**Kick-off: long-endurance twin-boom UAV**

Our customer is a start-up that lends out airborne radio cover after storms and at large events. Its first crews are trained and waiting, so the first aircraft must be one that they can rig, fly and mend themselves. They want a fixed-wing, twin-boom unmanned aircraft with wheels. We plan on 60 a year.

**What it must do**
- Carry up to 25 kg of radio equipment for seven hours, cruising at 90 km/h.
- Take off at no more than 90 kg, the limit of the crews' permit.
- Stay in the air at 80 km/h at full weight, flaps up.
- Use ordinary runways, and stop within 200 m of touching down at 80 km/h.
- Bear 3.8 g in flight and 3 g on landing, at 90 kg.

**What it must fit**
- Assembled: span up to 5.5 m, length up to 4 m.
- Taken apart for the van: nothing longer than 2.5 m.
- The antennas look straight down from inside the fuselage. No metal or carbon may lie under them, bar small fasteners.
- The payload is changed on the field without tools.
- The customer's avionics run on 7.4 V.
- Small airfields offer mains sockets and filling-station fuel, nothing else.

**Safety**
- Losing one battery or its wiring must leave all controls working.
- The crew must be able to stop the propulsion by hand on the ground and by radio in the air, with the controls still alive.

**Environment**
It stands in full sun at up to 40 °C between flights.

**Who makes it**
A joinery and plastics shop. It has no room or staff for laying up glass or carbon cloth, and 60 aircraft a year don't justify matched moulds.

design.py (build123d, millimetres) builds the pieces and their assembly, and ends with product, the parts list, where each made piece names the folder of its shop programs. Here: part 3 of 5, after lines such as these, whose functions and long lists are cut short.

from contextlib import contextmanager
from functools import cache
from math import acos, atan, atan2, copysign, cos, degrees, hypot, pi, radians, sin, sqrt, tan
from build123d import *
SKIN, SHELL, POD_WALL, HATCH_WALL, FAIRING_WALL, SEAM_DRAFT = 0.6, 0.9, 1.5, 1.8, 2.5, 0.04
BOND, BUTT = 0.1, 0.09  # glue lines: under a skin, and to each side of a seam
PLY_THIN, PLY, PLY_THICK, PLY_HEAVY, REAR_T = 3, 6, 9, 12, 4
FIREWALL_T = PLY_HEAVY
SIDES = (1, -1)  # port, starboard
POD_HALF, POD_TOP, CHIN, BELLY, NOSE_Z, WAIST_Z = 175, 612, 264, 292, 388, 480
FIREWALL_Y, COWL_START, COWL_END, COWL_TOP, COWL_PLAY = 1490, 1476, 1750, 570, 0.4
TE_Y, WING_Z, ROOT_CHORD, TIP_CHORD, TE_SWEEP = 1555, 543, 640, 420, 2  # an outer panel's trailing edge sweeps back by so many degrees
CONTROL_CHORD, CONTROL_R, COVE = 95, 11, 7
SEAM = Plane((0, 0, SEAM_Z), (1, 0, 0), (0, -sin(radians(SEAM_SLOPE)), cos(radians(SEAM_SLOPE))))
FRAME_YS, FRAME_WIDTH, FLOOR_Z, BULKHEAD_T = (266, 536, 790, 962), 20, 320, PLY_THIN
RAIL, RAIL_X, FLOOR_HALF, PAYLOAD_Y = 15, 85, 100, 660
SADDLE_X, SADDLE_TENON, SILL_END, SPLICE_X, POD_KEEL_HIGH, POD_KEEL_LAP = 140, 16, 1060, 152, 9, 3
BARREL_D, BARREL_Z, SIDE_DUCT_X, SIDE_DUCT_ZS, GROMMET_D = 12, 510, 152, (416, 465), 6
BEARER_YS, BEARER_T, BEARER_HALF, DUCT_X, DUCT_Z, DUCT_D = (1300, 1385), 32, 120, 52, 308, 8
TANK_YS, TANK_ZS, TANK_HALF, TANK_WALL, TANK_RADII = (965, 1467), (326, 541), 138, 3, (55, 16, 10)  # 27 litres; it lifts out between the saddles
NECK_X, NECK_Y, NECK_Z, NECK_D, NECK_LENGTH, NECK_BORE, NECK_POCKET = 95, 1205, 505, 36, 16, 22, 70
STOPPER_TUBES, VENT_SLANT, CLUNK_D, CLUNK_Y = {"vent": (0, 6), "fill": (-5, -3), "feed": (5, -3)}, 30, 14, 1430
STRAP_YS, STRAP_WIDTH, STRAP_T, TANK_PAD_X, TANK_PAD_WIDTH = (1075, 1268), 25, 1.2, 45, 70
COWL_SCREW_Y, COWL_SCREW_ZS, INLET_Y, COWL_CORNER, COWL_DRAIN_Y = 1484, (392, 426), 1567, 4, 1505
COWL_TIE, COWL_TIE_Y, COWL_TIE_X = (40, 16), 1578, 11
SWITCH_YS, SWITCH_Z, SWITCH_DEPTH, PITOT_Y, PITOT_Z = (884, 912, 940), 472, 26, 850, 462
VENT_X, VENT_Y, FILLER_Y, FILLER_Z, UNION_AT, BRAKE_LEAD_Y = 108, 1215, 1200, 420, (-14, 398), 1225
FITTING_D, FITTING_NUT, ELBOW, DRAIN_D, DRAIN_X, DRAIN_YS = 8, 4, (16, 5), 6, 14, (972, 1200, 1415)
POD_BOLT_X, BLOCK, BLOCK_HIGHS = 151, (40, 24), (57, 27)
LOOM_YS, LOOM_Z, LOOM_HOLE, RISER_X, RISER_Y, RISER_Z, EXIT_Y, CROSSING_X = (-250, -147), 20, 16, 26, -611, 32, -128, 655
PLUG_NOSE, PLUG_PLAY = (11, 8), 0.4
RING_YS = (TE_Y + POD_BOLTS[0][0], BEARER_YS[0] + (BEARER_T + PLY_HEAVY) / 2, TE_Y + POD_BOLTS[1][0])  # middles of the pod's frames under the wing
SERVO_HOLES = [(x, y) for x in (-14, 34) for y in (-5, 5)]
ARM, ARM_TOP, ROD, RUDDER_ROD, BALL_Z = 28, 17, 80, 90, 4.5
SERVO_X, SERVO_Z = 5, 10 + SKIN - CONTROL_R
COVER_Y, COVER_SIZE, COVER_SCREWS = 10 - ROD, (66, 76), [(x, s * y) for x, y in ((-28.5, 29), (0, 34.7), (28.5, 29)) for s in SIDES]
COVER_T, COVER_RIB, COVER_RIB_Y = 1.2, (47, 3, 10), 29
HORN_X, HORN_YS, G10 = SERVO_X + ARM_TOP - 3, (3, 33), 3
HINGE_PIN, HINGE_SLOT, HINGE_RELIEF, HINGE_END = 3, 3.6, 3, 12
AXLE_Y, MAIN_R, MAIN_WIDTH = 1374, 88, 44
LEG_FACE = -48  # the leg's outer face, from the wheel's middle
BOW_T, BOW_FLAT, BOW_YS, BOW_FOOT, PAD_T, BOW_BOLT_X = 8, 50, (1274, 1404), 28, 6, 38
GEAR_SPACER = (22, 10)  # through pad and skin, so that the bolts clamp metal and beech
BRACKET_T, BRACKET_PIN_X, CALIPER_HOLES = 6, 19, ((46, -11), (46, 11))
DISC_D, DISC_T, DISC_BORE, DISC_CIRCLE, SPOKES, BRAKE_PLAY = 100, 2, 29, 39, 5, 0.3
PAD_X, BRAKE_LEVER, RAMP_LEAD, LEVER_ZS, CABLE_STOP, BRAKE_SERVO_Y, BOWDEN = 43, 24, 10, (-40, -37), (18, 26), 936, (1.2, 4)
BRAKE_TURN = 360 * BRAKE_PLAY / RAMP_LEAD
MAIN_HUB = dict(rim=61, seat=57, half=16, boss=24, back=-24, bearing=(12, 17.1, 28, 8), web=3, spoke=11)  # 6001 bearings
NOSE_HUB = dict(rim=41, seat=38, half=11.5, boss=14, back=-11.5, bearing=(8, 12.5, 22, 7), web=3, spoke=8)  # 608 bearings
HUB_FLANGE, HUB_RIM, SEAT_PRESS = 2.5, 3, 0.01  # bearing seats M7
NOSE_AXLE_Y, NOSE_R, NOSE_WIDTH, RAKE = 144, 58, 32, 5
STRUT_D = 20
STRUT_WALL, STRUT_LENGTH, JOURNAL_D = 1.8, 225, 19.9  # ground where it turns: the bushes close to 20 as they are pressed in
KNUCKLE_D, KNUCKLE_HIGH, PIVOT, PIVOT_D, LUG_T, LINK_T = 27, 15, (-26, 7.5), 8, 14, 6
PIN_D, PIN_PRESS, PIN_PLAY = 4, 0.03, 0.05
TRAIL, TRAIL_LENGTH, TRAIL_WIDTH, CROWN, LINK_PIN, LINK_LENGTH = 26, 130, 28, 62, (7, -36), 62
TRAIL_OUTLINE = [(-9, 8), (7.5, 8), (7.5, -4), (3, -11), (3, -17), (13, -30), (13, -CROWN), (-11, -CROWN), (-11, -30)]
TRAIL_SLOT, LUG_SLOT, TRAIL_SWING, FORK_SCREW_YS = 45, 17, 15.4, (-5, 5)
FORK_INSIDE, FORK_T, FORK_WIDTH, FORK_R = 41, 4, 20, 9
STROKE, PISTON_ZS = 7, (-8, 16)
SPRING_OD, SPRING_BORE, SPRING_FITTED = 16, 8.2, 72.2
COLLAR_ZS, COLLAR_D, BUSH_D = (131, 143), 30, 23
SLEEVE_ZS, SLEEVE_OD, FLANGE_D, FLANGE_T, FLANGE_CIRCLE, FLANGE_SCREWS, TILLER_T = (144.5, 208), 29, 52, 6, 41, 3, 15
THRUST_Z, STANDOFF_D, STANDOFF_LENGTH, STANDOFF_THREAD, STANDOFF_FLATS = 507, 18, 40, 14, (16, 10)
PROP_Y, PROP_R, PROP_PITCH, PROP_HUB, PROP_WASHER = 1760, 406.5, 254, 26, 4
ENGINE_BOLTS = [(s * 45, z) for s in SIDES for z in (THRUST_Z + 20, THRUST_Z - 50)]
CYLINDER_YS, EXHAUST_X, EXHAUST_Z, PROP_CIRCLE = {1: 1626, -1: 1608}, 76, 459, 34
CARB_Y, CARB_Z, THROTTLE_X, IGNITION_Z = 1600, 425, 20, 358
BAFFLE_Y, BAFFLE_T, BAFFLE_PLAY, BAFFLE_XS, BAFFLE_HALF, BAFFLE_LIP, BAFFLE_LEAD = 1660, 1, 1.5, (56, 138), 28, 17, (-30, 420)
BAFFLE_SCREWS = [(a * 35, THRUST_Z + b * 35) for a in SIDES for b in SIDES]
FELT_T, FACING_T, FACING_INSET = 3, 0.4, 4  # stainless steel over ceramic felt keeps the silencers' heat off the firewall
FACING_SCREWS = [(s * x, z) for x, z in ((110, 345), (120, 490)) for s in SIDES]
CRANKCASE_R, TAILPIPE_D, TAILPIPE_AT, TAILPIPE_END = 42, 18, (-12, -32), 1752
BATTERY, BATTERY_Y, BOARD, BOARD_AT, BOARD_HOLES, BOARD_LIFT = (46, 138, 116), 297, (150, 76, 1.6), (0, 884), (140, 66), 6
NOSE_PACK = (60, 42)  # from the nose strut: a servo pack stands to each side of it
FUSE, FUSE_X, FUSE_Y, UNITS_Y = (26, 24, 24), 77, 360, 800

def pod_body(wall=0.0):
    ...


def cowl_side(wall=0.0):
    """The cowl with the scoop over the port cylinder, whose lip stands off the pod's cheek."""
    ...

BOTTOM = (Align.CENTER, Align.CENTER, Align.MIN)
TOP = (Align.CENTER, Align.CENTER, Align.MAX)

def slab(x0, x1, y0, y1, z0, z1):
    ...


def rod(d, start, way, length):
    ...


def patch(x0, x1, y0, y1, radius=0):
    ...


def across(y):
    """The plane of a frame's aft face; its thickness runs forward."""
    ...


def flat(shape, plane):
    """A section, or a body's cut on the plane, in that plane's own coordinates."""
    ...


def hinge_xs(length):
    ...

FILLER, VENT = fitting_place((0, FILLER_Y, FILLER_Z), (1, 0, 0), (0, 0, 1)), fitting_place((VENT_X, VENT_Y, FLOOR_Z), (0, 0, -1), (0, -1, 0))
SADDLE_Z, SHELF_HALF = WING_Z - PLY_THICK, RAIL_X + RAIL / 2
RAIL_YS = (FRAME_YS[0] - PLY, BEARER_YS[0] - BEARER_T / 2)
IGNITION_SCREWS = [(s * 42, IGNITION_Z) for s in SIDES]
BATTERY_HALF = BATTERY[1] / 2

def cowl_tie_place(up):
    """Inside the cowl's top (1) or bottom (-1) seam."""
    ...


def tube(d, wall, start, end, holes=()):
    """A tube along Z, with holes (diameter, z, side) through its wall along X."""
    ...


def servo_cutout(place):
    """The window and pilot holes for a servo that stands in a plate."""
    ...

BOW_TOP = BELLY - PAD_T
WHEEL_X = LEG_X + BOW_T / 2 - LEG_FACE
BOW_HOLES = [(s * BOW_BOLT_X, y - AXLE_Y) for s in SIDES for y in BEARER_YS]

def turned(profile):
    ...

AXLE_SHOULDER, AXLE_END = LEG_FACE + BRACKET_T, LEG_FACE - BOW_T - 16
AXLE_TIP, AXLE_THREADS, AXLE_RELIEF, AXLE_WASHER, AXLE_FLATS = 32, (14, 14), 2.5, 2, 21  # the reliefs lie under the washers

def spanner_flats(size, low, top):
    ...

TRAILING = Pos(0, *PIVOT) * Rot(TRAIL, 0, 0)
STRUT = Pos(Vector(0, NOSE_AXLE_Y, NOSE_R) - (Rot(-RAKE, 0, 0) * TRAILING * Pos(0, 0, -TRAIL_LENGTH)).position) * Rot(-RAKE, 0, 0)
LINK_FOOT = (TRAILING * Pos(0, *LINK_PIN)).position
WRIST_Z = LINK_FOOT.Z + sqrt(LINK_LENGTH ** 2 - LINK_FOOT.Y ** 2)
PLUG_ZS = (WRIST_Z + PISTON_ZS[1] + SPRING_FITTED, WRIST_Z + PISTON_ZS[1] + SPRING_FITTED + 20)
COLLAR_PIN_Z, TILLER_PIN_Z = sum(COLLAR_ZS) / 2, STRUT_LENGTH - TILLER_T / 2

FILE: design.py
PLATE_Z, LOWER_PLATE_Z = SLEEVE_ZS[1] - PLY_THICK, SLEEVE_ZS[0] + 1
STEERING_SERVO = Pos(0, ROD) * Rot(0, 0, -90)
NOSE_PACK_HALF, NOSE_PACK_SEAT = NOSE_PACK[0] + BATTERY[0] / 2, STRUT * Pos(0, NOSE_PACK[1], LOWER_PLATE_Z + PLY_THICK)
BELLY_HOLES = [(COLLAR_D + 2, (STRUT * Pos(0, 0, 85)).position, Plane(STRUT).z_dir)]
BELLY_PORTS = [(LOOM_HOLE, DUCT_X, BRAKE_LEAD_Y)] + [(DRAIN_D, DRAIN_X, y) for y in DRAIN_YS] + [(GEAR_SPACER[0] + 0.5, BOW_BOLT_X, y) for y in BEARER_YS]
BELLY_HOLES += [(d, (x, y, BELLY - 5), (0, 0, 1)) for d, x, y in BELLY_PORTS]


def nose_deck(z):
    """What fits the pod square to the strut, from that height on, as far aft as the nose frame."""
    end = (FRAME_YS[0] - PLY - (STRUT * Pos(0, 0, z + PLY_THICK)).position.Y) / cos(radians(RAKE))
    return flat(pod_body(POD_WALL + BOND), Plane(STRUT).offset(z)).intersect(patch(-200, 200, -70, end))


def make_lower_nose_plate():
    """With the nose plate it takes the leg's bending as a couple."""
    with BuildPart() as piece:
        with BuildSketch():
            add(nose_deck(LOWER_PLATE_Z))
            Circle(SLEEVE_OD / 2 + BOND, mode=Mode.SUBTRACT)
            add(patch(-30, 30, 40, 100, 20), mode=Mode.SUBTRACT)
            with Locations(*[(s * (NOSE_PACK_HALF + 3.5), NOSE_PACK[1]) for s in SIDES]):
                Rectangle(7, STRAP_WIDTH + 2, mode=Mode.SUBTRACT)
        extrude(amount=PLY_THICK)
    return piece.part


def make_nose_plate():
    """Its two windows hold the servo packs, which stand on the lower plate."""
    with BuildPart() as piece:
        with BuildSketch():
            add(nose_deck(PLATE_Z))
            Circle(SLEEVE_OD / 2 + BOND, mode=Mode.SUBTRACT)
            with PolarLocations(FLANGE_CIRCLE / 2, FLANGE_SCREWS):
                Circle(4.5 / 2, mode=Mode.SUBTRACT)
            add(servo_cutout(STEERING_SERVO), mode=Mode.SUBTRACT)
            with Locations(*[(s * NOSE_PACK[0], NOSE_PACK[1]) for s in SIDES]):
                Rectangle(BATTERY[0] + 1, BATTERY[1] + 1, mode=Mode.SUBTRACT)
            with Locations(*[(s * NOSE_PACK_HALF, NOSE_PACK[1]) for s in SIDES]):
                Rectangle(6, STRAP_WIDTH + 2, mode=Mode.SUBTRACT)
        extrude(amount=PLY_THICK)
    return piece.part


def make_steering_sleeve():
    with BuildPart() as piece:
        add(tube(SLEEVE_OD, (SLEEVE_OD - BUSH_D) / 2, *SLEEVE_ZS))
        with BuildSketch(Plane.XY.offset(PLATE_Z)):
            Circle(FLANGE_D / 2)
            Circle(BUSH_D / 2, mode=Mode.SUBTRACT)
            with PolarLocations(FLANGE_CIRCLE / 2, FLANGE_SCREWS):
                Circle(4 / 2, mode=Mode.SUBTRACT)
        extrude(amount=-FLANGE_T)
        ends = piece.edges().filter_by(GeomType.CIRCLE).group_by(Axis.Z)
        chamfer(ends[0] + ends[-1], 0.5)
    return piece.part


def make_strut_tube():
    with BuildPart() as piece:
        add(tube(STRUT_D, STRUT_WALL, 0, STRUT_LENGTH))
        add(tube(JOURNAL_D + 2, 1, COLLAR_ZS[1], STRUT_LENGTH), mode=Mode.SUBTRACT)
        with BuildSketch(Plane.YZ):  # the wrist pin's slots end the stroke both ways
            with Locations((0, WRIST_Z + STROKE / 2)):
                SlotOverall(STROKE + PIN_D, PIN_D + 0.2, rotation=90)
        extrude(amount=STRUT_D, both=True, mode=Mode.SUBTRACT)
        add([rod(PIN_D - PIN_PRESS, (0, -STRUT_D, z), (0, 1, 0), 2 * STRUT_D) for z in (COLLAR_PIN_Z, TILLER_PIN_Z)], mode=Mode.SUBTRACT)
    return piece.part


def lever_outline(d, wide, reach, tip):
    """A ring with one lug toward -X, filleted for the cutter."""
    with BuildSketch(mode=Mode.PRIVATE) as lever:
        Circle(d / 2)
        add(patch(-reach, 0, -wide / 2, wide / 2))
        fillet(lever.vertices().group_by(Axis.X)[1], 4.5)
        fillet(lever.vertices().group_by(Axis.X)[0], tip)
    return lever.face()


def knuckle_outline():
    return Rot(0, 0, 90) * lever_outline(KNUCKLE_D, LUG_T, PIVOT[1] - PIVOT[0], 1)


def make_knuckle():
    with BuildPart() as piece:
        extrude(knuckle_outline(), KNUCKLE_HIGH, dir=(0, 0, 1))
        Hole((STRUT_D + 0.1) / 2)
        add(rod(PIVOT_D + PIN_PLAY, (-10, *PIVOT), (1, 0, 0), 20), mode=Mode.SUBTRACT)
    return piece.part


def tiller_outline():
    return lever_outline(COLLAR_D, 10, ARM + 5, 4)


def make_tiller():
    with BuildPart() as piece:
        extrude(tiller_outline(), TILLER_T, dir=(0, 0, 1))
        Hole((JOURNAL_D + 0.1) / 2)
        with Locations((-ARM, 0)):
            Hole(3 / 2)
        add(rod(PIN_D - PIN_PRESS, (0, -20, TILLER_T / 2), (0, 1, 0), 40), mode=Mode.SUBTRACT)
    return piece.part


def make_thrust_collar():
    return tube(COLLAR_D, (COLLAR_D - STRUT_D - 0.1) / 2, *COLLAR_ZS, [(PIN_D - PIN_PRESS, COLLAR_PIN_Z, s) for s in SIDES])


PISTON_D, PISTON_SLOT = STRUT_D - 2 * STRUT_WALL - 0.3, 6


def slug(low, top, pin_z):
    with BuildPart() as piece:
        with Locations((0, 0, low)):
            Cylinder(PISTON_D / 2, top - low, align=BOTTOM)
        chamfer(piece.edges().filter_by(GeomType.CIRCLE), 0.5)
        add(rod(PIN_D - PIN_PRESS, (-10, 0, pin_z), (1, 0, 0), 20), mode=Mode.SUBTRACT)
    return piece.part


def make_spring_plug():
    return slug(*(z - COLLAR_PIN_Z for z in PLUG_ZS), 0)


def make_strut_piston():
    with BuildPart() as piece:
        add(slug(*PISTON_ZS, 0))
        with Locations((0, 0, PISTON_SLOT)):
            Box(LINK_T + 0.3, 20, 20, align=TOP, mode=Mode.SUBTRACT)
    return piece.part


def make_strut_link():
    with BuildPart() as piece:
        with BuildSketch():
            SlotCenterPoint((LINK_LENGTH / 2, 0), (0, 0), 9)
            with Locations((0, 0), (LINK_LENGTH, 0)):
                Circle((PIN_D + PIN_PLAY) / 2, mode=Mode.SUBTRACT)
        extrude(amount=LINK_T / 2, both=True)
    return piece.part


def trailing_outline():
    with BuildSketch(mode=Mode.PRIVATE) as side:
        Polygon(*TRAIL_OUTLINE[::-1], align=None)
        fillet([v for v in side.vertices() if v.Y > -CROWN + 1], 4.5)
    return side.face()


def make_trailing_arm():
    """Lies on its side: Z runs across the aircraft."""
    with BuildPart() as piece:
        extrude(trailing_outline(), TRAIL_WIDTH / 2, both=True)
        with BuildSketch(Plane.YZ):
            add([patch(-deep, 20, -wide / 2 - 0.15, wide / 2 + 0.15, 2.5) for deep, wide in ((TRAIL_SLOT, LINK_T), (LUG_SLOT, LUG_T))])
        extrude(amount=20, both=True, mode=Mode.SUBTRACT)
        Hole((PIVOT_D - PIN_PRESS) / 2)
        with Locations(LINK_PIN):
            Hole((PIN_D - PIN_PRESS) / 2)
        add([rod(d, (y, -CROWN, 0), (0, 1, 0), deep) for y in FORK_SCREW_YS for d, deep in ((4, 10.5), (3.3, 13))], mode=Mode.SUBTRACT)
    return piece.part


FORK_DROP = TRAIL_LENGTH - CROWN


def make_nose_fork():
    with BuildPart() as piece:
        with BuildSketch(Plane.XZ):
            add(patch(-FORK_INSIDE / 2 - FORK_T, FORK_INSIDE / 2 + FORK_T, -200, 0, FORK_R + FORK_T))
            add(patch(-FORK_INSIDE / 2, FORK_INSIDE / 2, -250, -FORK_T, FORK_R), mode=Mode.SUBTRACT)
        extrude(amount=FORK_WIDTH, both=True)
        with BuildSketch(Plane.YZ):
            SlotCenterToCenter(2 * FORK_DROP, FORK_WIDTH, rotation=90)
            with Locations((0, -FORK_DROP)):
                Circle(8.3 / 2, mode=Mode.SUBTRACT)
        extrude(amount=FORK_INSIDE, both=True, mode=Mode.INTERSECT)
        with Locations(*[(0, y) for y in FORK_SCREW_YS]):
            Hole(4.5 / 2)
    return piece.part


def make_strut_spring():
    return make_ring(SPRING_BORE, SPRING_OD, SPRING_FITTED)


# ---------------------------------------------------------------- engine mount and board
def make_engine_standoff():
    with BuildPart() as piece:
        Cylinder(STANDOFF_D / 2, STANDOFF_LENGTH, align=BOTTOM)
        chamfer(piece.edges().filter_by(GeomType.CIRCLE), 0.5)
        Hole(5 / 2)
        with Locations((0, 0, 0), (0, 0, STANDOFF_LENGTH)):
            Cylinder(6 / 2, 2 * STANDOFF_THREAD, mode=Mode.SUBTRACT)
        add(spanner_flats(STANDOFF_FLATS[0], STANDOFF_LENGTH - STANDOFF_FLATS[1], STANDOFF_LENGTH), mode=Mode.SUBTRACT)
    return piece.part


def make_propeller_washer():
    with BuildPart() as piece:
        with BuildSketch():
            Circle(25)
            Circle(10.2 / 2, mode=Mode.SUBTRACT)
            with PolarLocations(PROP_CIRCLE / 2, 6):
                Circle(5.5 / 2, mode=Mode.SUBTRACT)
        extrude(amount=PROP_WASHER)
    return piece.part

def baffle_plate():
    """Shuts the cowl off behind the cylinders, but for a window at each one's fins."""
    with BuildSketch(mode=Mode.PRIVATE) as plate:
        add(flat(cowl_side(POD_WALL + BAFFLE_PLAY), across(BAFFLE_Y + BAFFLE_T)).intersect(patch(0, 300, 200, 700)))
        add(patch(*BAFFLE_XS, *(THRUST_Z - s * (BAFFLE_HALF + 2 * BAFFLE_T) for s in SIDES)), mode=Mode.SUBTRACT)
        with Locations((EXHAUST_X + TAILPIPE_AT[0], EXHAUST_Z + TAILPIPE_AT[1])):  # the gap round the pipe cools its silencer
            Circle(TAILPIPE_D / 2 + 4, mode=Mode.SUBTRACT)
        mirror(about=Plane.YZ)
        for d, spots in ((2 * CRANKCASE_R + 1, [(0, THRUST_Z)]), (4.5, BAFFLE_SCREWS), (GROMMET_D, [BAFFLE_LEAD])):
            with Locations(*spots):
                Circle(d / 2, mode=Mode.SUBTRACT)
    return plate.sketch


def make_baffle():
    """The starboard cylinder stands further forward: two lips reach to its fins"""
    t, inner, outer = BAFFLE_T, BAFFLE_XS[0] + BAFFLE_PLAY, BAFFLE_XS[1] - BAFFLE_PLAY
    with BuildPart() as piece:
        extrude(baffle_plate(), t, dir=(0, 0, 1))
        with BuildSketch(Plane((-outer, THRUST_Z, 0), (0, 1, 0), (1, 0, 0))):
            with Locations((BAFFLE_HALF + 2 * t, 2 * t)):
                Circle(2 * t)
                Circle(t, mode=Mode.SUBTRACT)
                Rectangle(2 * t, 2 * t, align=Align.MAX, mode=Mode.INTERSECT)
            add(patch(BAFFLE_HALF, BAFFLE_HALF + t, 2 * t, t + BAFFLE_LIP))
            mirror(about=Plane.YZ)
        extrude(amount=outer - inner)
    return piece.part


def make_throttle_plate():
    with BuildPart() as piece:
        with BuildSketch():
            add([patch(FIREWALL_Y, CARB_Y - ROD + 44, CARB_Z - 19, CARB_Z + 19), patch(FIREWALL_Y - FIREWALL_T, FIREWALL_Y, CARB_Z - 12, CARB_Z + 12)])
            add(servo_cutout(Pos(CARB_Y - ROD, CARB_Z)), mode=Mode.SUBTRACT)
        extrude(amount=PLY_THICK)
    return piece.part


def make_power_board():
    with BuildPart() as piece:
        with BuildSketch():
            Rectangle(*BOARD[:2])
            with GridLocations(*BOARD_HOLES, 2, 2):
                Circle(3.2 / 2, mode=Mode.SUBTRACT)
        extrude(amount=BOARD[2])
    return piece.part


# ---------------------------------------------------------------- bought parts
HEADS = {"ISO4762": {3: (5.5, 3), 4: (7, 4), 5: (8.5, 5), 6: (10, 6), 8: (13, 8)}, "ISO7380": {4: (7.6, 2.2), 5: (9.5, 2.75), 8: (14, 4.4)}, "TAPPING": {2.2: (4.2, 1.8), 2.9: (5.5, 2.4)}}
LOCKNUTS = {3: (5.5, 2.4, 4), 8: (13, 6.8, 9.2), 10: (16, 8.4, 11.4)}  # ISO 10511: across flats, hexagon, whole height
TEE_NUTS = {3: (4.2, 5, 12), 4: (5.5, 6, 15), 6: (7.5, 9, 19), 8: (10, 11, 22)}  # barrel, its length, flange


def make_screw(standard, d, length):
    wide, high = HEADS[standard][d]
    with BuildPart() as piece:
        Cylinder(wide / 2, high, align=BOTTOM)
        fillet(piece.edges().sort_by(Axis.Z)[-1], high * (0.1 if standard == "ISO4762" else 0.7))
        with BuildSketch(Plane.XY.offset(high)):
            RegularPolygon(0.36 * d, 4 if standard == "TAPPING" else 6)
        extrude(amount=-0.55 * high, mode=Mode.SUBTRACT)
        Cylinder(d / 2, length, align=TOP)
    return piece.part


def make_hex_bolt():
    with BuildPart() as piece:
        with BuildSketch():
            RegularPolygon(5, 6, major_radius=False)
        extrude(amount=4)
        Cylinder(3, 20, align=TOP)
    return piece.part


def make_nut(d, flats, high):
    with BuildPart() as piece:
        with BuildSketch():
            RegularPolygon(flats / 2, 6, major_radius=False)
            Circle(d / 2, mode=Mode.SUBTRACT)
        extrude(amount=high)
    return piece.part


def make_barrel_nut():
    with BuildPart() as piece:
        Cylinder(BARREL_D / 2, PLY_HEAVY)
        chamfer(piece.edges().filter_by(GeomType.CIRCLE), 0.4)
        Cylinder(6 / 2, 2 * BARREL_D, rotation=(90, 0, 0), mode=Mode.SUBTRACT)
    return piece.part


def make_locknut(d):
    flats, hexagon, high = LOCKNUTS[d]
    with BuildPart() as piece:
        with BuildSketch():
            RegularPolygon(flats / 2, 6, major_radius=False)
        extrude(amount=hexagon)
        Cylinder(0.44 * flats, high, align=BOTTOM)
        Hole(d / 2)
    return piece.part


def make_tee_nut(d):
    barrel, length, flange = TEE_NUTS[d]
    return turned([(d / 2, -length), (barrel / 2, -length), (barrel / 2, 0), (flange / 2, 0), (flange / 2, 1.2), (d / 2, 1.2)])


def make_ring(bore, outside, high):
    return tube(outside, (outside - bore) / 2, 0, high)


def make_pin(d, length):
    with BuildPart() as piece:
        Cylinder(d / 2, length, align=BOTTOM)
        chamfer(piece.edges().filter_by(GeomType.CIRCLE), 0.4)
    return piece.part


def make_pushrod(reach):
    with BuildPart() as piece:
        Cylinder(3 / 2, reach - 20, align=TOP)
    return piece.part


def make_servo():
    with BuildPart() as piece:
        extrude(Pos(0, 0, -27) * patch(-10, 30, -10, 10, 1.5), 37)
        extrude(patch(-17.2, 37.2, -9.5, 9.5, 1.5), 2.5)
        Cylinder(6.5, 12, align=BOTTOM)
        add(rod(6.1, (0, 0, 4), (0, 0, 1), 10), mode=Mode.SUBTRACT)
        with Locations(*SERVO_HOLES):
            Hole(3.2 / 2)
    return piece.part


def make_output_arm():
    """A shaft with its aluminium arm, tapped M3."""
    with BuildPart() as piece:
        with BuildSketch(Plane.XY.offset(ARM_TOP)):
            Circle(6.5)
            SlotCenterPoint((0, -ARM / 2), (0, 0), 7)
            with Locations((0, -ARM)):
                Circle(3 / 2, mode=Mode.SUBTRACT)
        extrude(amount=-3)
        add(rod(6, (0, 0, 4.1), (0, 0, 1), ARM_TOP - 3))
    return piece.part


def make_ball_stud():
    with BuildPart() as piece:
        add(turned([(0, -7), (1.5, -7), (1.5, 0), (2.7, 0), (2.7, 1.2), (1.2, 1.2), (1.2, BALL_Z), (0, BALL_Z)]))
        with Locations((0, 0, BALL_Z)):
            Sphere(2.4)
    return piece.part


def make_ball_socket():
    with BuildPart() as piece:
        Cylinder(4.4, 3.2)
        add(rod(5.6, (3.6, 0, 0), (1, 0, 0), 14.4))
        Sphere(2.45, mode=Mode.SUBTRACT)
        add(rod(3, (8, 0, 0), (1, 0, 0), 12), mode=Mode.SUBTRACT)
    return piece.part


def make_tyre(radius, width, hub):
    lip = hub["half"] - HUB_FLANGE
    with BuildPart() as piece:
        with BuildSketch(Plane.XZ) as section:
            Polygon((hub["seat"] - 1, -lip), (hub["rim"] + 0.5, -lip), (hub["rim"] + 3, -width / 2), (radius, -width / 2), (radius, width / 2), (hub["rim"] + 3, width / 2), (hub["rim"] + 0.5, lip), (hub["seat"] - 1, lip), align=None)
            fillet(section.vertices().group_by(Axis.X)[-1], 0.34 * width)
            fillet(section.vertices().group_by(Axis.X)[2], 3)
        revolve()
    return piece.part


DISC_Z = MAIN_HUB["back"] - DISC_T


def make_caliper(side):
    """The lever leaves it through a slot at the back, under a lug that stops the cable's sheath."""
    (low, top), eye = LEVER_ZS, PAD_X + BRAKE_LEVER
    with BuildPart() as piece:
        extrude(Pos(0, 0, AXLE_SHOULDER) * patch(34, 58, -16, 16, 5), DISC_Z + 7.5 - AXLE_SHOULDER)
        with BuildSketch(Plane.XY.offset(AXLE_SHOULDER)):
            add([patch(50, x, *sorted((side * y, side * CABLE_STOP[1])), 2) for x, y in ((58, 8), (eye + 4, CABLE_STOP[0]))])
        extrude(amount=low + top - 2 * AXLE_SHOULDER)
        add([rod(DISC_D + 2, (0, 0, DISC_Z - 2.8), (0, 0, 1), DISC_T + 3), rod(12.1, (PAD_X, 0, low - 0.1), (0, 0, 1), 14)], mode=Mode.SUBTRACT)
        add([slab(PAD_X, 60, -7, 7, low - 0.1, top + 0.5), rod(2, (eye, 0, (low + top) / 2), (0, side, 0), 30)], mode=Mode.SUBTRACT)
        add([rod(4, (x, y, AXLE_SHOULDER), (0, 0, 1), 10) for x, y in CALIPER_HOLES], mode=Mode.SUBTRACT)
    return piece.part


def make_brake_lever():
    """Lever, ramp spindle and pad, about the spindle's axis."""
    with BuildPart() as piece:
        with BuildSketch(Plane.XY.offset(LEVER_ZS[0])):
            SlotCenterPoint((BRAKE_LEVER / 2, 0), (0, 0), 6)
        extrude(amount=LEVER_ZS[1] - LEVER_ZS[0])
        add(rod(12, (0, 0, LEVER_ZS[0]), (0, 0, 1), DISC_Z - BRAKE_PLAY - LEVER_ZS[0]))
        add(rod(14, (0, 0, DISC_Z - BRAKE_PLAY), (0, 0, -1), 2.4))
    return piece.part


def make_cable_ferrule():
    """Its shoulder bears on the bulkhead, and the sheath on the floor of its cup."""
    wire, cup = (d / 2 + 0.2 for d in BOWDEN)
    return turned([(wire, -BULKHEAD_T), (GROMMET_D / 2 - 0.05, -BULKHEAD_T), (GROMMET_D / 2 - 0.05, 0), (5, 0), (5, 2), (3, 2), (3, 10), (cup, 10), (cup, 2), (wire, 2)])


def make_bush():
    return turned([(STRUT_D / 2 + 0.04, -15), (BUSH_D / 2 + 0.04, -15), (BUSH_D / 2 + 0.04, 0), (15, 0), (15, 1.5), (STRUT_D / 2 + 0.04, 1.5)])


MOUNT_Y, CARB_FACE = FIREWALL_Y + STANDOFF_LENGTH, THRUST_Z - 52
CARB_SCREWS = [(0, CARB_Y + s * 25) for s in SIDES]
EXHAUST_SCREWS = [(s * EXHAUST_X, CYLINDER_YS[s] + run) for s in SIDES for run in (-24, 24)]


def make_engine():
    with BuildPart() as piece:
        with BuildSketch(across(MOUNT_Y + 8)):
            add(patch(-55, 55, THRUST_Z - 60, THRUST_Z + 32, 10))
            with Locations(*ENGINE_BOLTS):
                Circle(6.6 / 2, mode=Mode.SUBTRACT)
        extrude(amount=8)
        add(Pos(0, MOUNT_Y, THRUST_Z) * Rot(-90, 0, 0) * turned([(0, 4), (30, 4), (30, 32), (CRANKCASE_R, 44), (CRANKCASE_R, 135), (25, 160), (23, 195), (10.1, 195), (10.1, 60), (0, 60)]))
        add(slab(-22, 22, CARB_Y - 32, CARB_Y + 32, CARB_FACE, THRUST_Z - 25))
        fins = [point for z in range(58, 128, 10) for point in ((31, z), (43, z), (43, z + 3), (31, z + 3))]
        barrel = turned([(0, 20), (31, 20), *fins, (31, 128), (38, 128), (34, 136), (10, 136), (10, 162), (0, 162)])
        for side, y in CYLINDER_YS.items():
            add(Pos(0, y, THRUST_Z) * Rot(0, side * 90, 0) * barrel)
            add(slab(side * EXHAUST_X - 10, side * EXHAUST_X + 10, y - 30, y + 30, EXHAUST_Z, THRUST_Z - 20))
        add([rod(17, (x, BAFFLE_Y, z), (0, -1, 0), 14) for x, z in BAFFLE_SCREWS])
        add([rod(4, (x, BAFFLE_Y, z), (0, -1, 0), 12) for x, z in BAFFLE_SCREWS], mode=Mode.SUBTRACT)
        add([rod(5, (x, y, EXHAUST_Z), (0, 0, 1), 14) for x, y in EXHAUST_SCREWS] + [rod(5, (x, y, CARB_FACE), (0, 0, 1), 12) for x, y in CARB_SCREWS], mode=Mode.SUBTRACT)
    return piece.part


def make_crankshaft():
    """Z runs aft from the face of the propeller hub: a 10 mm pilot and six M5."""
    with BuildPart() as piece:
        add(turned([(0, MOUNT_Y + 60.2 - PROP_Y), (10, MOUNT_Y + 60.2 - PROP_Y), (10, -34.5), (16, -34.5), (23, -18), (23, 0), (5, 0), (5, 36), (0, 36)]))
        with PolarLocations(PROP_CIRCLE / 2, 6):
            Cylinder(5 / 2, 14, align=TOP, mode=Mode.SUBTRACT)
    return piece.part


def make_propeller():
    sections = []
    for r, chord, thick in ((16, 36, 22), (60, 46, 19), (130, 64, 13), (220, 66, 9), (310, 52, 6), (380, 33, 4), (PROP_R, 16, 2)):
        twist = atan2(PROP_PITCH, 2 * pi * r) * min(r / 100, 1)
        sections.append(Wire([Edge.make_ellipse(chord / 2, thick / 2, Plane((r, 0, PROP_HUB / 2), (0, cos(twist), -sin(twist)), (1, 0, 0)))]))
    blade = Solid.make_loft(sections)
    with BuildPart() as piece:
        Cylinder(29, PROP_HUB, align=BOTTOM)
        with PolarLocations(0, 2):
            add(blade)
        Hole(10.1 / 2)
        with PolarLocations(PROP_CIRCLE / 2, 6):
            Hole(5.3 / 2)
    return piece.part


def make_carburettor():
    with BuildPart() as piece:
        add([slab(-20, 20, CARB_Y - 31, CARB_Y + 31, CARB_FACE - 6, CARB_FACE), slab(-20, 24, CARB_Y - 18, CARB_Y + 18, CARB_Z - 20, CARB_FACE)])
        add(rod(13, (0, CARB_Y, CARB_Z), (1, 0, 0), THROTTLE_X + 12))
        add([rod(22, (0, CARB_Y, 380), (0, 0, 1), 100), rod(6.1, (THROTTLE_X + 4, CARB_Y, CARB_Z), (1, 0, 0), 20)], mode=Mode.SUBTRACT)
        add([rod(5.5, (x, y, 400), (0, 0, 1), 100) for x, y in CARB_SCREWS], mode=Mode.SUBTRACT)
    return piece.part


def make_silencer(side):
    """Its pipe runs aft to the cowl's outlet."""
    pipe, length = (side * TAILPIPE_AT[0], 0, TAILPIPE_AT[1]), TAILPIPE_END - CYLINDER_YS[side]
    with BuildPart() as piece:
        with BuildSketch(across(32)):
            add(patch(-24, 24, -60, -12, 16))
        extrude(amount=76)
        add([slab(-10, 10, -30, 30, -14, 0), rod(TAILPIPE_D, pipe, (0, 1, 0), length)])
        add([rod(5.5, (0, s * 24, 0), (0, 0, -1), 70) for s in SIDES] + [rod(TAILPIPE_D - 2, pipe, (0, 1, 0), length), slab(-7, 7, -16, 16, -54, 0)], mode=Mode.SUBTRACT)
    return piece.part


def make_case(wide, long, high):
    with BuildPart() as piece:
        Box(wide, long, high, align=BOTTOM)
        fillet(piece.edges().filter_by(Axis.Y), 2)
    return piece.part


def make_ignition():
    with BuildPart() as piece:
        Box(70, 46, 25, align=BOTTOM)
        with BuildSketch():
            SlotOverall(96, 14)
            with Locations(*[(x, 0) for x, _ in IGNITION_SCREWS]):
                Circle(3.2 / 2, mode=Mode.SUBTRACT)
        extrude(amount=2)
    return piece.part


def make_switch():
    with BuildPart() as piece:
        add(turned([(0, -3), (6, -3), (6, 6), (2, 6), (2.8, 20), (0, 20)]))
        add(slab(-9, 9, -15, 15, -SWITCH_DEPTH, -3))
        add(rod(16, (0, 0, -3), (0, 0, 1), 3 - POD_WALL - BOND))
    return piece.part


def make_pitot():
    with BuildPart() as piece:
        add(turned([(0, -10), (3, -10), (3, 0), (8, 0), (8, 1.5), (3, 1.5), (3, 46), (0, 46)]))
        add(rod(7, (0, 6, 46), (0, -1, 0), 120))
        add(rod(2, (0, -10, 46), (0, -1, 0), 120), mode=Mode.SUBTRACT)
    return piece.part


def make_lamp():
    with BuildPart() as piece:
        add(turned([(0, 0), (2.9, 0), (2.9, 1), (2.5, 1), (2.5, 8.6), (0, 8.6)]))
        fillet(piece.edges().sort_by(Axis.Z)[-1], 2.3)
        Box(3, 0.5, 4, align=TOP)
    return piece.part


def connector(mouth, length):
    return turned([*mouth, (LOOM_HOLE / 2, 0), (LOOM_HOLE / 2, length), (9.5, length), (9.5, length + 2), (8, length + 2), (4, length + 12), (0, length + 12)])


def make_plug():
    """Its nose finds the socket's mouth as the joint slides home; the contacts float in it."""
    r, long = PLUG_NOSE[0] / 2, PLUG_NOSE[1]
    return connector([(0, -long), (r - 1, -long), (r, 1 - long), (r, 0)], PLY)


def make_socket(length):
    r, deep = PLUG_NOSE[0] / 2 + PLUG_PLAY, PLUG_NOSE[1]
    return connector([(0, deep), (r, deep), (r, 1), (r + 1, 0)], length)


def make_tank_stopper():
    """A screw draws its two plates together and swells it in the neck; the vent tube is bent up to the tank's roof."""
    x, y = STOPPER_TUBES["vent"]
    rise = TANK_ZS[1] - TANK_WALL - NECK_Z - y - 2.5
    with BuildPart() as piece:
        add(turned([(0, -10), (NECK_BORE / 2 - 0.5, -10), (NECK_BORE / 1.8, -6), (NECK_BORE / 1.8, 0), (15, 0), (15, 4), (2.7, 4), (2.7, 6), (0, 6)]))
        with BuildLine(mode=Mode.PRIVATE) as vent:
            FilletPolyline((x, y, 14), (x, y, -20), (x, y + rise, -20 - rise / tan(radians(VENT_SLANT))), radius=20)
        for radius, mode in ((2, Mode.ADD), (1.5, Mode.SUBTRACT)):
            add([rod(2 * radius, (*STOPPER_TUBES[name], 14), (0, 0, -1), 30) for name in ("fill", "feed")], mode=mode)
            add(Solid.sweep(Face(Wire.make_circle(radius, Plane((x, y, 14)))), vent.wire()), mode=mode)
    return piece.part


def make_grommet(hole, bore, wall, bead=1.5):
    r = hole / 2
    return turned([(bore / 2, -wall - 1.5), (r, -wall - 1.5), (r + bead, -wall), (r, -wall), (r, 0), (r + 2, 0), (r + 1.5, 1.2), (bore / 2, 1.2)])


def make_bulkhead_elbow(wall, barb=0):
    """Its shoulder lies inside a wall of that thickness and its nut outside, at Z 0; the inner barb points along X."""
    r, end = FITTING_D / 2, FITTING_NUT + 2
    tip = [(2, end), (2, end + barb)] if barb else []
    bend = (0, 0, -wall - ELBOW[1])
    with BuildPart() as piece:
        add(turned([(0, -wall - 8), (r, -wall - 8), (r, -wall - 2), (7, -wall - 2), (7, -wall), (r, -wall), (r, end), *tip, (0, end + barb)]))
        add(rod(4, bend, (1, 0, 0), ELBOW[0]))
        add([rod(2.4, bend, (1, 0, 0), ELBOW[0]), rod(2.8, (0, 0, bend[2] - 1.5), (0, 0, 1), 50)], mode=Mode.SUBTRACT)
    return piece.part


def make_fuel_pickup():
    """A weight with a felt filter, loose on its hose, so that it follows the fuel."""
    return turned([(1.5, -14), (CLUNK_D / 2, -14), (CLUNK_D / 2, 10), (2, 10), (2, 18), (1.5, 18)])


def strap(bundle):
    with BuildPart() as piece:
        with BuildSketch(Plane.XZ):
            add(bundle)
            offset(amount=STRAP_T)
            add(bundle, mode=Mode.SUBTRACT)
        extrude(amount=STRAP_WIDTH / 2, both=True)
    return piece.part


def make_tank_strap():
    """Goes round the tank and both floor rails."""
    radius, foot = TANK_RADII[0], Vector(SHELF_HALF, FLOOR_Z - RAIL)
    centre = Vector(TANK_HALF - radius, TANK_ZS[0] + radius)
    reach = foot - centre
    leaves = atan2(reach.Y, reach.X) + acos(radius / reach.length)
    with BuildSketch() as bundle:
        with BuildLine():
            under = Polyline((0, foot.Y), foot, centre + Vector(cos(leaves), sin(leaves)) * radius)
            RadiusArc(under @ 1, (TANK_HALF, centre.Y), -radius)
            FilletPolyline((TANK_HALF, centre.Y), (TANK_HALF, TANK_ZS[1]), (0, TANK_ZS[1]), radius=TANK_RADII[1])
            mirror(about=Plane.YZ)
        make_face()
    return strap(bundle.face())


def make_nose_strap():
    return strap(patch(-NOSE_PACK_HALF, NOSE_PACK_HALF, -PLY_THICK, BATTERY[2]))


def make_battery_strap():
    return strap(patch(-BATTERY_HALF, BATTERY_HALF, FLOOR_Z, FLOOR_Z + PLY + BATTERY[2]))


# ---------------------------------------------------------------- places, joins and order of assembly
# Wood and laminate are glued with epoxy, and trailing edges closed on a fillet of it; what meets a polyester shell is bedded in gap-filling methacrylate; neither is drawn
X, Y, Z = Vector(1, 0, 0), Vector(0, 1, 0), Vector(0, 0, 1)
FLIP, RIB, SPAR = Rot(180, 0, 0), Plane.YZ.location, Plane.XZ.location
FRAME = "airframe"
places, bodies, joins, joints, loops, couples, drives, springs, order = {}, {FRAME: []}, [], [], [], [], [], [], []
benches = [order]


def point(frame, *at):
    return list((frame * Pos(*at)).position)


def way(frame, vector):
    return (frame * Pos(vector)).position - frame.position


def facing(at, out):
    """A place whose Z looks along out."""
    return Plane(Vector(*at), z_dir=out).location


def copy_of(piece, at, body=FRAME, **joined):
    """Places one copy on a body; each keyword is a kind of join, with the copies it goes to."""
    places.setdefault(piece, []).append(at)
    name = f"{piece}-{len(places[piece])}"
    bodies.setdefault(body, []).append(name)
    joins.extend([name, other, kind] for kind, others in joined.items() for other in ([others] if isinstance(others, str) else others))
    return name


def step(names, come, travel):
    benches[-1].append({"put": list(names), "from": list(come), "travel": travel} if any("put" in s for s in benches[-1]) else {"put": list(names)})


def fit(piece, at=Location(), come=None, travel=40, body=FRAME, **joined):
    """Places a copy and puts it in next, from along its own Z unless come says otherwise."""
    name = copy_of(piece, at, body, **joined)
    step([name], way(at, Z) if come is None else come, travel)
    return name


def winding(*legs):
    """Gives the last step a way in of several legs, counted from its place outward."""
    benches[-1][-1] = {"put": benches[-1][-1]["put"], "path": [list(leg) for leg in legs]}


@contextmanager
def aside(name, come, travel):
    """What is fitted inside this block is built on the bench, and then put in as one."""
    benches.append([])
    yield
    order.append({"group": name, "steps": benches.pop()})
    step(["@" + name], come, travel)


def joint(name, on, at, axis, kind="hinge", **words):
    joints.append({"name": name, "type": kind, "on": on, "moves": name, "at": list(at.position), "axis": list(way(at, axis)), **words})


HAND = {1: "Port", -1: "Starboard"}
SERVO_TORQUES = {"Small": (0.55, 2.0), "Medium": (0.85, 3.1), "Large": (1.35, 4.9)}  # N m: what it holds for good, and at stall


def fit_servo(name, size, at, come, index=0, axis=Z, **words):
    """A servo on four screws; its arm lies along the place's -Y, or is turned on its spline by index. With a range of its own, its shaft is the driven joint."""
    unit = [copy_of(f"{size} servo", at), copy_of(f"{size} servo arm", at * Rot(0, 0, index), f"{name} servo")]
    step(unit, come, 60)
    step([copy_of("Servo screw", at * Pos(x, y, 2.5)) for x, y in SERVO_HOLES], way(at, Z), 12)
    joint(f"{name} servo", FRAME, at, axis, **words)
    rated, peak = SERVO_TORQUES[size]
    drives.append({"joint": f"{name} servo" if words else name, "by": unit, "rated": rated, "peak": peak, "speed": 400, "brake": False})


def fit_pushrod(name, servo, reach=ROD):
    """Arm, rod and horn make a parallelogram, so that the servo turns its surface 1:1."""
    near, far = (servo * Pos(x, -ARM, ARM_TOP) for x in (0, reach))
    with aside(f"{name} pushrod", way(servo, Z), 12):
        fit("Pushrod" if reach == ROD else "Rudder pushrod", near * Pos(10, 0, BALL_Z) * Rot(0, -90, 0), body=f"{name} rod")
        for end, turn, body in ((near, 0, f"{name} servo"), (far, 180, name)):
            socket = end * Pos(0, 0, BALL_Z) * Rot(0, 0, turn)
            fit("Jam nut", socket * Pos(18, 0, 0) * Rot(0, 90, 0), way(socket, -X), 14, f"{name} rod")
            step([copy_of("Ball socket", socket, f"{name} rod"), copy_of("Ball stud", end, body)], way(socket, -X), 12)
    fit("Locknut M3", near * Pos(0, 0, -3) * FLIP, travel=8, body=f"{name} servo")
    if name == "steering":
        winding(way(servo, -Z) * 5, way(servo, -Y) * 14, way(servo, Z) * 150)
    else:
        fit("Locknut M3", far * Pos(0, 0, -G10) * FLIP, travel=8, body=name)
    joint(f"{name} rod", f"{name} servo", near * Pos(0, 0, BALL_Z), Z)
    loops.append({"between": [f"{name} rod", name], "at": point(far, 0, 0, BALL_Z), "axis": list(way(servo, Z))})


def cover_place(hinge):
    return hinge * Pos(0, COVER_Y, -CONTROL_R)


def fit_servo_frame(hinge, skin, bond=0):
    fit("Servo frame", cover_place(hinge) * Pos(0, 0, SKIN + bond), glue=skin)


def fit_control(name, skin, hinge, length, spar, size, throw, pin_end, servo_x=0, reach=ROD):
    """A control surface and its servo. The hinge pin goes in after the surface, from that end, and is bonded there only, so that it can be drawn."""
    hinges, station = hinge_xs(length), hinge * Pos(servo_x, 0, 0)
    step([copy_of("Hinge bracket", hinge * Pos(x, 0, 0) * RIB, glue=spar) for x in hinges], way(hinge, Y), 40)
    with aside(name, way(hinge, Y), 40):
        shell = fit(skin, hinge, body=name)
        xs = [-length / 2, length / 2 - PLY_THIN, servo_x + HORN_X - PLY_THIN] + [x + HINGE_SLOT / 2 for x in hinges[1:-1]]
        ribs = {x: fit("Control rib", hinge * Pos(x, 0, 0) * RIB, travel=length + 10, body=name, glue=shell) for x in sorted(xs)}
        fit("Horn", station * Pos(HORN_X, 0, 0) * RIB, way(hinge, -Z), body=name, glue=ribs[xs[2]])
    fit(f"{skin.split()[-1].capitalize()} hinge pin", hinge * Pos(-length / 2, 0, 0) * RIB, way(hinge, X * pin_end), length + 80, name, glue=ribs[xs[pin_end > 0]])
    joint(name, FRAME, hinge, -X, range=list(throw))
    cover, servo = cover_place(station * Pos(0, ROD - reach)), station * Pos(SERVO_X, -reach, SERVO_Z) * RIB
    with aside(f"{name} drive", way(hinge, -Z), 50):
        fit("Fin servo cover" if "rudder" in name else "Servo cover", cover)
        fit_servo(name, size, servo, way(hinge, Z))
    step([copy_of("Cover screw", cover * Pos(*at, SKIN - COVER_T) * FLIP) for at in COVER_SCREWS], way(hinge, -Z), 15)
    fit_pushrod(name, servo, reach)


def side_x(body, y, z, radius):
    """Where a head of that radius, coming along X, first meets the body's port side."""
    spots = [(y + radius * cos(k * pi / 2), z + radius * sin(k * pi / 2)) for k in range(4)]
    return max(hit.X for y, z in spots for hit, _ in body.find_intersection_points(Axis((0, y, z), X))) + 0.05


def skin_at(body, x, y, up):
    """The place on a body's top (1) or underside (-1), with its Z looking out."""
    return facing(*max(body.find_intersection_points(Axis((x, y, -100), Z)), key=lambda hit: up * hit[0].Z))


def build_firewall(held):
    firewall = fit("Firewall", across(FIREWALL_Y).location, glue=held)
    fit("Firewall felt", across(FIREWALL_Y + FELT_T).location, Y)
    fit("Firewall facing", across(FIREWALL_Y + FELT_T + FACING_T).location, Y)
    for x, z in FACING_SCREWS:
        fit("Tapping screw", facing((x, FIREWALL_Y + FELT_T + FACING_T, z), Y))
    fit("Throttle plate", Pos(THROTTLE_X - PLY_THICK, 0, 0) * RIB, Y, glue=firewall)
    fit("Firewall union", UNION, -Y)
    fit("Fitting nut", UNION)
    fit_servo("throttle", "Small", THROTTLE_SERVO, X)
    for x, z in ENGINE_BOLTS:
        front = facing((x, FIREWALL_Y - FIREWALL_T, z), -Y)
        fit("Engine standoff", facing((x, FIREWALL_Y, z), Y))
        fit("Large washer", front)
        fit("Screw M6x25", front * Pos(0, 0, 1.6))
    for z in SIDE_DUCT_ZS:
        fit("Firewall grommet", facing((-SIDE_DUCT_X, FIREWALL_Y, z), Y), snap=firewall)
    return firewall


def build_skeleton():
    """Frames on a keel and two rails below, and sill and saddles above. Returns what is bonded to both pod halves."""
    keel = fit("Pod keel", RIB)
    frames = [fit(name, across(y).location, Z, glue=keel) for name, y in zip(("Nose frame", "Front bay frame", "Rear bay frame", "Wing frame"), FRAME_YS)]
    rings = [fit("Front bolt frame", across(RING_YS[0]).location, Z, glue=keel)]
    rails = [fit("Floor rail", Pos(s * RAIL_X, 0, FLOOR_Z - RAIL / 2), Y, RAIL_YS[1], glue=frames + rings) for s in SIDES]
    bearers = [fit("Bearer", across(BEARER_YS[0]).location, Y, glue=[keel, *rails])]
    rings.append(fit("Gear frame", across(RING_YS[1]).location, Y, glue=bearers))
    shelf = fit("Tank shelf", Pos(0, 0, FLOOR_Z), travel=240, glue=[frames[3], *rails, *rings, *bearers])
    rings.append(fit("Rear bolt frame", across(RING_YS[2]).location, Y, 150, glue=shelf))
    bearers.append(fit("Bearer", across(BEARER_YS[1]).location, -Z, glue=[rings[2], shelf]))
    with aside("firewall", Y, 60):
        firewall = build_firewall(shelf)
    sill = fit("Hatch sill", SEAM.location, Z, 60, glue=frames)
    for s in SIDES:
        fit("Cable ferrule", facing((s * DUCT_X, FRAME_YS[3], DUCT_Z), Y), travel=12, glue=frames[3])
        winding(Y * 12, Z * -60)
        for y, bearer in zip(BEARER_YS, bearers):
            fit("Tee nut M8", Pos(s * BOW_BOLT_X, y, FLOOR_Z), glue=bearer)
        for y, ring in zip(RING_YS[::2], rings[::2]):
            fit("Barrel nut", Pos(s * POD_BOLT_X, y, BARREL_Z) * SPAR, Y, 20, glue=ring)
        splice = fit("Sill splice", rib_place(Location(), s, SPLICE_X, PLY_HEAVY), Z, glue=sill)
        fit("Wing saddle", Pos(0, 0, WING_Z - PLY_THICK / 2) * Rot(0, 90 - 90 * s, 0), Z, glue=[splice, frames[3], *rings, firewall, f"{HAND[s]} pod half-1"])
    return [keel, *frames, *rings, *bearers, firewall, sill]


def build_pod():
    """The skeleton is bonded into the port half, from its open side; the starboard half closes it."""
    shell = fit("Port pod half")
    with aside("skeleton", -X, 380):
        members = build_skeleton()
    joins.extend([member, shell, "glue"] for member in members)
    with aside("nose plate", -X, 380):
        plate = fit("Nose plate", STRUT * Pos(0, 0, PLATE_Z), glue=shell)
        sleeve = fit("Steering sleeve", STRUT, way(STRUT, -Z))
        lower = fit("Lower nose plate", STRUT * Pos(0, 0, LOWER_PLATE_Z), way(STRUT, -Z), glue=[shell, sleeve, "Nose frame-1"])
        fit("Steering bush", STRUT * Pos(0, 0, SLEEVE_ZS[0]) * FLIP, press=sleeve)
        fit("Steering bush", STRUT * Pos(0, 0, SLEEVE_ZS[1]), press=sleeve)
        for at in PolarLocations(FLANGE_CIRCLE / 2, FLANGE_SCREWS).local_locations:
            fit("Button screw M4x16", STRUT * Pos(0, 0, SLEEVE_ZS[1]) * at)
        fit_servo("steering", "Large", NOSE_SERVO, way(STRUT, Z))
    fit("Starboard pod half", come=-X, travel=250, glue=[shell, plate, lower, *members])


def build_belly():
    for fitting, at, inward in (("Vent fitting", VENT, 14), ("Filler valve", FILLER, 50)):
        fit(fitting, at)
        winding(way(at, -Z) * inward, Z * 300)
        fit("Fitting nut", at)
    for s in SIDES:
        fit("Belly grommet", skin_at(pod_body(), s * DUCT_X, BRAKE_LEAD_Y, -1), snap=f"{HAND[s]} pod half-1")


def build_tank():
    """With the wing off and the straps open it lifts out, which frees the gear's nuts and the engine's screws."""
    for s in SIDES:
        fit("Tank pad", Pos(s * TANK_PAD_X, 0, FLOOR_Z + PLY_THIN), travel=240, glue="Tank shelf-1")
    with aside("tank", Z, 240):
        tank = fit("Fuel tank")
        fit("Fuel pickup", CLUNK, rests=tank)
        winding(Z * (NECK_Z - CLUNK.position.Z), Y * (NECK_Y - CLUNK_Y), X * 180)
        fit("Tank stopper", STOPPER, press=tank)
        winding(X * 18, Z * -8, Vector(cos(radians(VENT_SLANT)), 0, -sin(radians(VENT_SLANT))) * 75)
    order.append({"put": [copy_of("Tank strap", Pos(0, y, 0), tie=[tank, "Floor rail-1", "Floor rail-2"]) for y in STRAP_YS], "in_place": "tied"})


UNION = Plane((UNION_AT[0], FIREWALL_Y, UNION_AT[1]), X, Y).location
STOPPER, CLUNK = Pos(NECK_X + NECK_LENGTH, NECK_Y, NECK_Z) * RIB, Pos(0, CLUNK_Y, TANK_ZS[0] + TANK_WALL + CLUNK_D / 2) * RIB
THROTTLE_SERVO = Pos(THROTTLE_X, CARB_Y - ROD, CARB_Z) * RIB
NOSE_SERVO = STRUT * Pos(0, 0, SLEEVE_ZS[1]) * STEERING_SERVO
WHEELS = {s: Plane((s * WHEEL_X, AXLE_Y, MAIN_R), Y, X * s).location for s in SIDES}
BRAKE_SERVOS = {s: Plane((s * (DUCT_X - ARM), BRAKE_SERVO_Y, FLOOR_Z), X * s, -Z).location for s in SIDES}  # they hang in the payload floor, arms below


def build_wheel(name, kind, at, hub):
    """Hub, tyre, and two bearings with a spacer between their inner rings."""
    carrier = FRAME if kind == "Main" else "nose link"
    wheel = fit(f"{kind} hub", at, body=name)
    fit(f"{kind} tyre", at, travel=60, body=name, press=wheel)  # stretched over the flange into its bed
    wide = hub["bearing"][3]
    for z, out in ((hub["back"], -Z), (hub["half"] - wide, Z)):
        seat = at * Pos(0, 0, z)
        step([copy_of(f"{kind} bearing outer", seat, name, press=wheel), copy_of(f"{kind} bearing inner", seat, carrier)], way(at, out), 30)
        if z < 0:
            fit(f"{kind} spacer", seat * Pos(0, 0, wide), travel=50, body=carrier)
    joint(name, carrier, Pos(at.position), X)


def fit_axle_nut(seat):
    fit("Axle washer", seat)
    fit("Locknut M10", seat * Pos(0, 0, AXLE_WASHER))

def build_gear():
    bow = Pos(0, AXLE_Y, BOW_TOP)
    fit("Gear pad", bow, -Z)
    step([copy_of("Gear spacer", bow * Pos(x, y)) for x, y in BOW_HOLES], -Z, 20)
    fit("Gear bow", bow, -Z)
    step([copy_of("Washer M8", bow * Pos(x, y, -BOW_T) * FLIP) for x, y in BOW_HOLES], -Z, 20)
    step([copy_of("Screw M8x45", bow * Pos(x, y, -BOW_T - 1.6) * FLIP) for x, y in BOW_HOLES], -Z, 50)
    for s, at in WHEELS.items():
        name, brake, inboard = f"{HAND[s].lower()} wheel", f"{HAND[s].lower()} brake", at * Pos(0, 0, LEG_FACE - BOW_T)
        fit("Caliper bracket", at * Pos(0, 0, LEG_FACE))
        fit("Screw M5x14", inboard * Pos(BRACKET_PIN_X, 0) * FLIP)
        fit("Stub axle", at)
        fit_axle_nut(inboard * FLIP)
        with aside(name, way(at, Z), 80):
            build_wheel(name, "Main", at, MAIN_HUB)
            fit("Brake disc", at * Pos(0, 0, DISC_Z), way(at, -Z), body=name)
            step([copy_of("Button screw M4x10", at * Pos(0, 0, DISC_Z) * spot * FLIP, name) for spot in PolarLocations(DISC_CIRCLE / 2, SPOKES).local_locations], way(at, -Z), 20)
        fit_axle_nut(at * Pos(0, 0, MAIN_HUB["half"]))
        unit = [copy_of(f"{HAND[s]} caliper", at), copy_of("Brake lever", at * Pos(PAD_X, 0), brake)]
        step(unit, Y, 22)
        step([copy_of("Button screw M4x12", at * Pos(x, y, LEG_FACE) * FLIP) for x, y in CALIPER_HOLES], way(at, -Z), 20)
        joint(brake, FRAME, at * Pos(PAD_X, 0, DISC_Z - 5), Z * s, "screw", pitch=s * RAMP_LEAD, range=[0, BRAKE_TURN])  # as far as the disc; the caliper then clamps it

    up, arm = way(STRUT, Z), STRUT * TRAILING
    axle, wrist = arm * Pos(0, 0, -TRAIL_LENGTH) * RIB, STRUT * Pos(0, 0, WRIST_Z)
    cross_pin = lambda z, *held: fit("Pin 4x30", STRUT * Pos(0, -COLLAR_D / 2, z) * Rot(-90, 0, 0), travel=32, body="steering", press=held)
    with aside("nose leg", -up, 160):
        strut = fit("Strut tube", STRUT, body="steering")
        fit("Knuckle", STRUT, -up, body="steering", braze=strut)  # silver-brazed by induction, so that the tube keeps its temper
        piston = fit("Strut piston", wrist, travel=220, body="nose spring")
        fit("Strut link", STRUT * Plane(LINK_FOOT, Z * WRIST_Z - LINK_FOOT, X).location, -up, 60, "nose rod")
        fit("Pin 4x20", wrist * Pos(-10, 0, 0) * RIB, body="nose spring", press=piston)
        spring = fit("Strut spring", wrist * Pos(0, 0, PISTON_ZS[1]), travel=200, body="steering")
        plug = fit("Spring plug", STRUT * Pos(0, 0, COLLAR_PIN_Z) * Rot(0, 0, 90), travel=120, body="steering")
        cross_pin(COLLAR_PIN_Z, fit("Thrust collar", STRUT * Rot(0, 0, 90), travel=100, body="steering"), strut, plug)
        trailing = fit("Trailing arm", arm * RIB, way(arm, -Y), body="nose link")
        for pin, at in (("Pin 8x28", (0, 0)), ("Pin 4x28", LINK_PIN)):
            fit(pin, arm * Pos(-TRAIL_WIDTH / 2, *at) * RIB, body="nose link", press=trailing)
        fit("Nose fork", arm * Pos(0, 0, -CROWN), way(arm, -Z), body="nose link")
        step([copy_of("Button screw M4x12", arm * Pos(0, y, -CROWN - FORK_T) * FLIP, "nose link") for y in FORK_SCREW_YS], way(arm, -Z), 20)
        with aside("nose wheel", way(arm, -Z), 90):
            build_wheel("nose wheel", "Nose", axle, NOSE_HUB)
        step([copy_of("Nose spacer", axle * Pos(0, 0, z), "nose link") for z in (-FORK_INSIDE / 2, NOSE_HUB["half"])], way(arm, -Z), 20)
        fit("Button screw M8x60", axle * Pos(0, 0, -FORK_INSIDE / 2 - FORK_T) * FLIP, travel=70, body="nose link")
        fit("Locknut M8", axle * Pos(0, 0, FORK_INSIDE / 2 + FORK_T), body="nose link")
    cross_pin(TILLER_PIN_Z, fit("Tiller", STRUT * Pos(0, 0, STRUT_LENGTH - TILLER_T), body="steering"), strut)
    joint("steering", FRAME, STRUT * Pos(0, 0, sum(SLEEVE_ZS) / 2), Z, range=[-30, 30])
    joint("nose spring", "steering", wrist, Z, "slide", range=[0, STROKE])
    joint("nose link", "steering", arm, X, range=[0, TRAIL_SWING])
    joint("nose rod", "nose spring", wrist, X)
    loops.append({"between": ["nose rod", "nose link"], "at": point(STRUT, *LINK_FOOT), "axis": list(X)})
    springs.append({"copy": spring, "from": ["nose spring", point(wrist, 0, 0, PISTON_ZS[1])], "to": ["steering", point(STRUT, 0, 0, PLUG_ZS[0])]})
    fit_pushrod("steering", NOSE_SERVO)


HUB = Pos(0, PROP_Y, THRUST_Z) * Rot(-90, 0, 0)


def build_engine():
    fit("Ignition", Pos(0, FIREWALL_Y, IGNITION_Z) * Rot(-90, 0, 0))
    step([copy_of("Tapping screw", facing((x, FIREWALL_Y + 2, z), Y)) for x, z in IGNITION_SCREWS], Y, 20)
    engine = [copy_of("Engine", Location()), copy_of("Crankshaft", HUB, "propeller")]
    step(engine, Y, 100)
    step([copy_of("Hex bolt M6x20", facing((x, MOUNT_Y + 8, z), Y)) for x, z in ENGINE_BOLTS], Y, 21)
    spindle = THROTTLE_SERVO * Pos(ROD, 0)
    step([copy_of("Carburettor", Location()), copy_of("Throttle lever", spindle, "throttle")], -Z, 60)
    step([copy_of("Screw M5x16", Pos(x, y, CARB_FACE - 6) * FLIP) for x, y in CARB_SCREWS], -Z, 30)
    joint("throttle", FRAME, spindle, Z, range=[-37.5, 37.5])
    fit_pushrod("throttle", THROTTLE_SERVO)
    for s in SIDES:
        fit(f"{HAND[s]} silencer", Pos(s * EXHAUST_X, CYLINDER_YS[s], EXHAUST_Z), -Z)
    step([copy_of("Screw M5x70", Pos(x, y, EXHAUST_Z - 60) * FLIP) for x, y in EXHAUST_SCREWS], -Z, 80)
    baffle = fit("Baffle", across(BAFFLE_Y + BAFFLE_T).location, Y, 170)
    step([copy_of("Button screw M4x10", facing((x, BAFFLE_Y + BAFFLE_T, z), Y)) for x, z in BAFFLE_SCREWS], Y, 20)
    fit("Baffle grommet", facing((BAFFLE_LEAD[0], BAFFLE_Y + BAFFLE_T, BAFFLE_LEAD[1]), Y), snap=baffle)
    for s in SIDES:
        tie_screws = lambda: [fit("Tie screw", cowl_tie_place(up).location * Pos(s * COWL_TIE_X, 0, POD_WALL + 0.45)) for up in SIDES]
        if s > 0:
            with aside("cowl", X, 220):
                fit("Port cowl half")
                for up in SIDES:
                    fit("Cowl tie", cowl_tie_place(up).location * Pos(0, 0, -0.05) * FLIP)
                tie_screws()
        else:
            fit("Starboard cowl half", come=-X, travel=220)
            tie_screws()
        step([copy_of("Tapping screw", facing((s * side_x(cowl_side(), COWL_SCREW_Y, z, 2.8), COWL_SCREW_Y, z), X * s)) for z in COWL_SCREW_ZS], X * s, 20)
    fit("Propeller", HUB, body="propeller")
    fit("Propeller washer", HUB * Pos(0, 0, PROP_HUB), body="propeller")
    step([copy_of("Screw M5x40", HUB * Pos(0, 0, PROP_HUB + PROP_WASHER) * at, "propeller") for at in PolarLocations(PROP_CIRCLE / 2, 6).local_locations], Y, 50)
    joint("propeller", FRAME, HUB, Z)
    drives.append({"joint": "propeller", "by": engine, "rated": 16, "peak": 16.5, "speed": 7500 * 6, "brake": False})


FLOOR_TOP = FLOOR_Z + PLY
TRAY_UNITS = {"Satellite receiver": (-40, 490), "Radio receiver": (35, 490)}
FLOOR_UNITS = {"Autopilot": (0, UNITS_Y), "Kill switch": (62, UNITS_Y), "Airspeed sensor": (-62, UNITS_Y)}
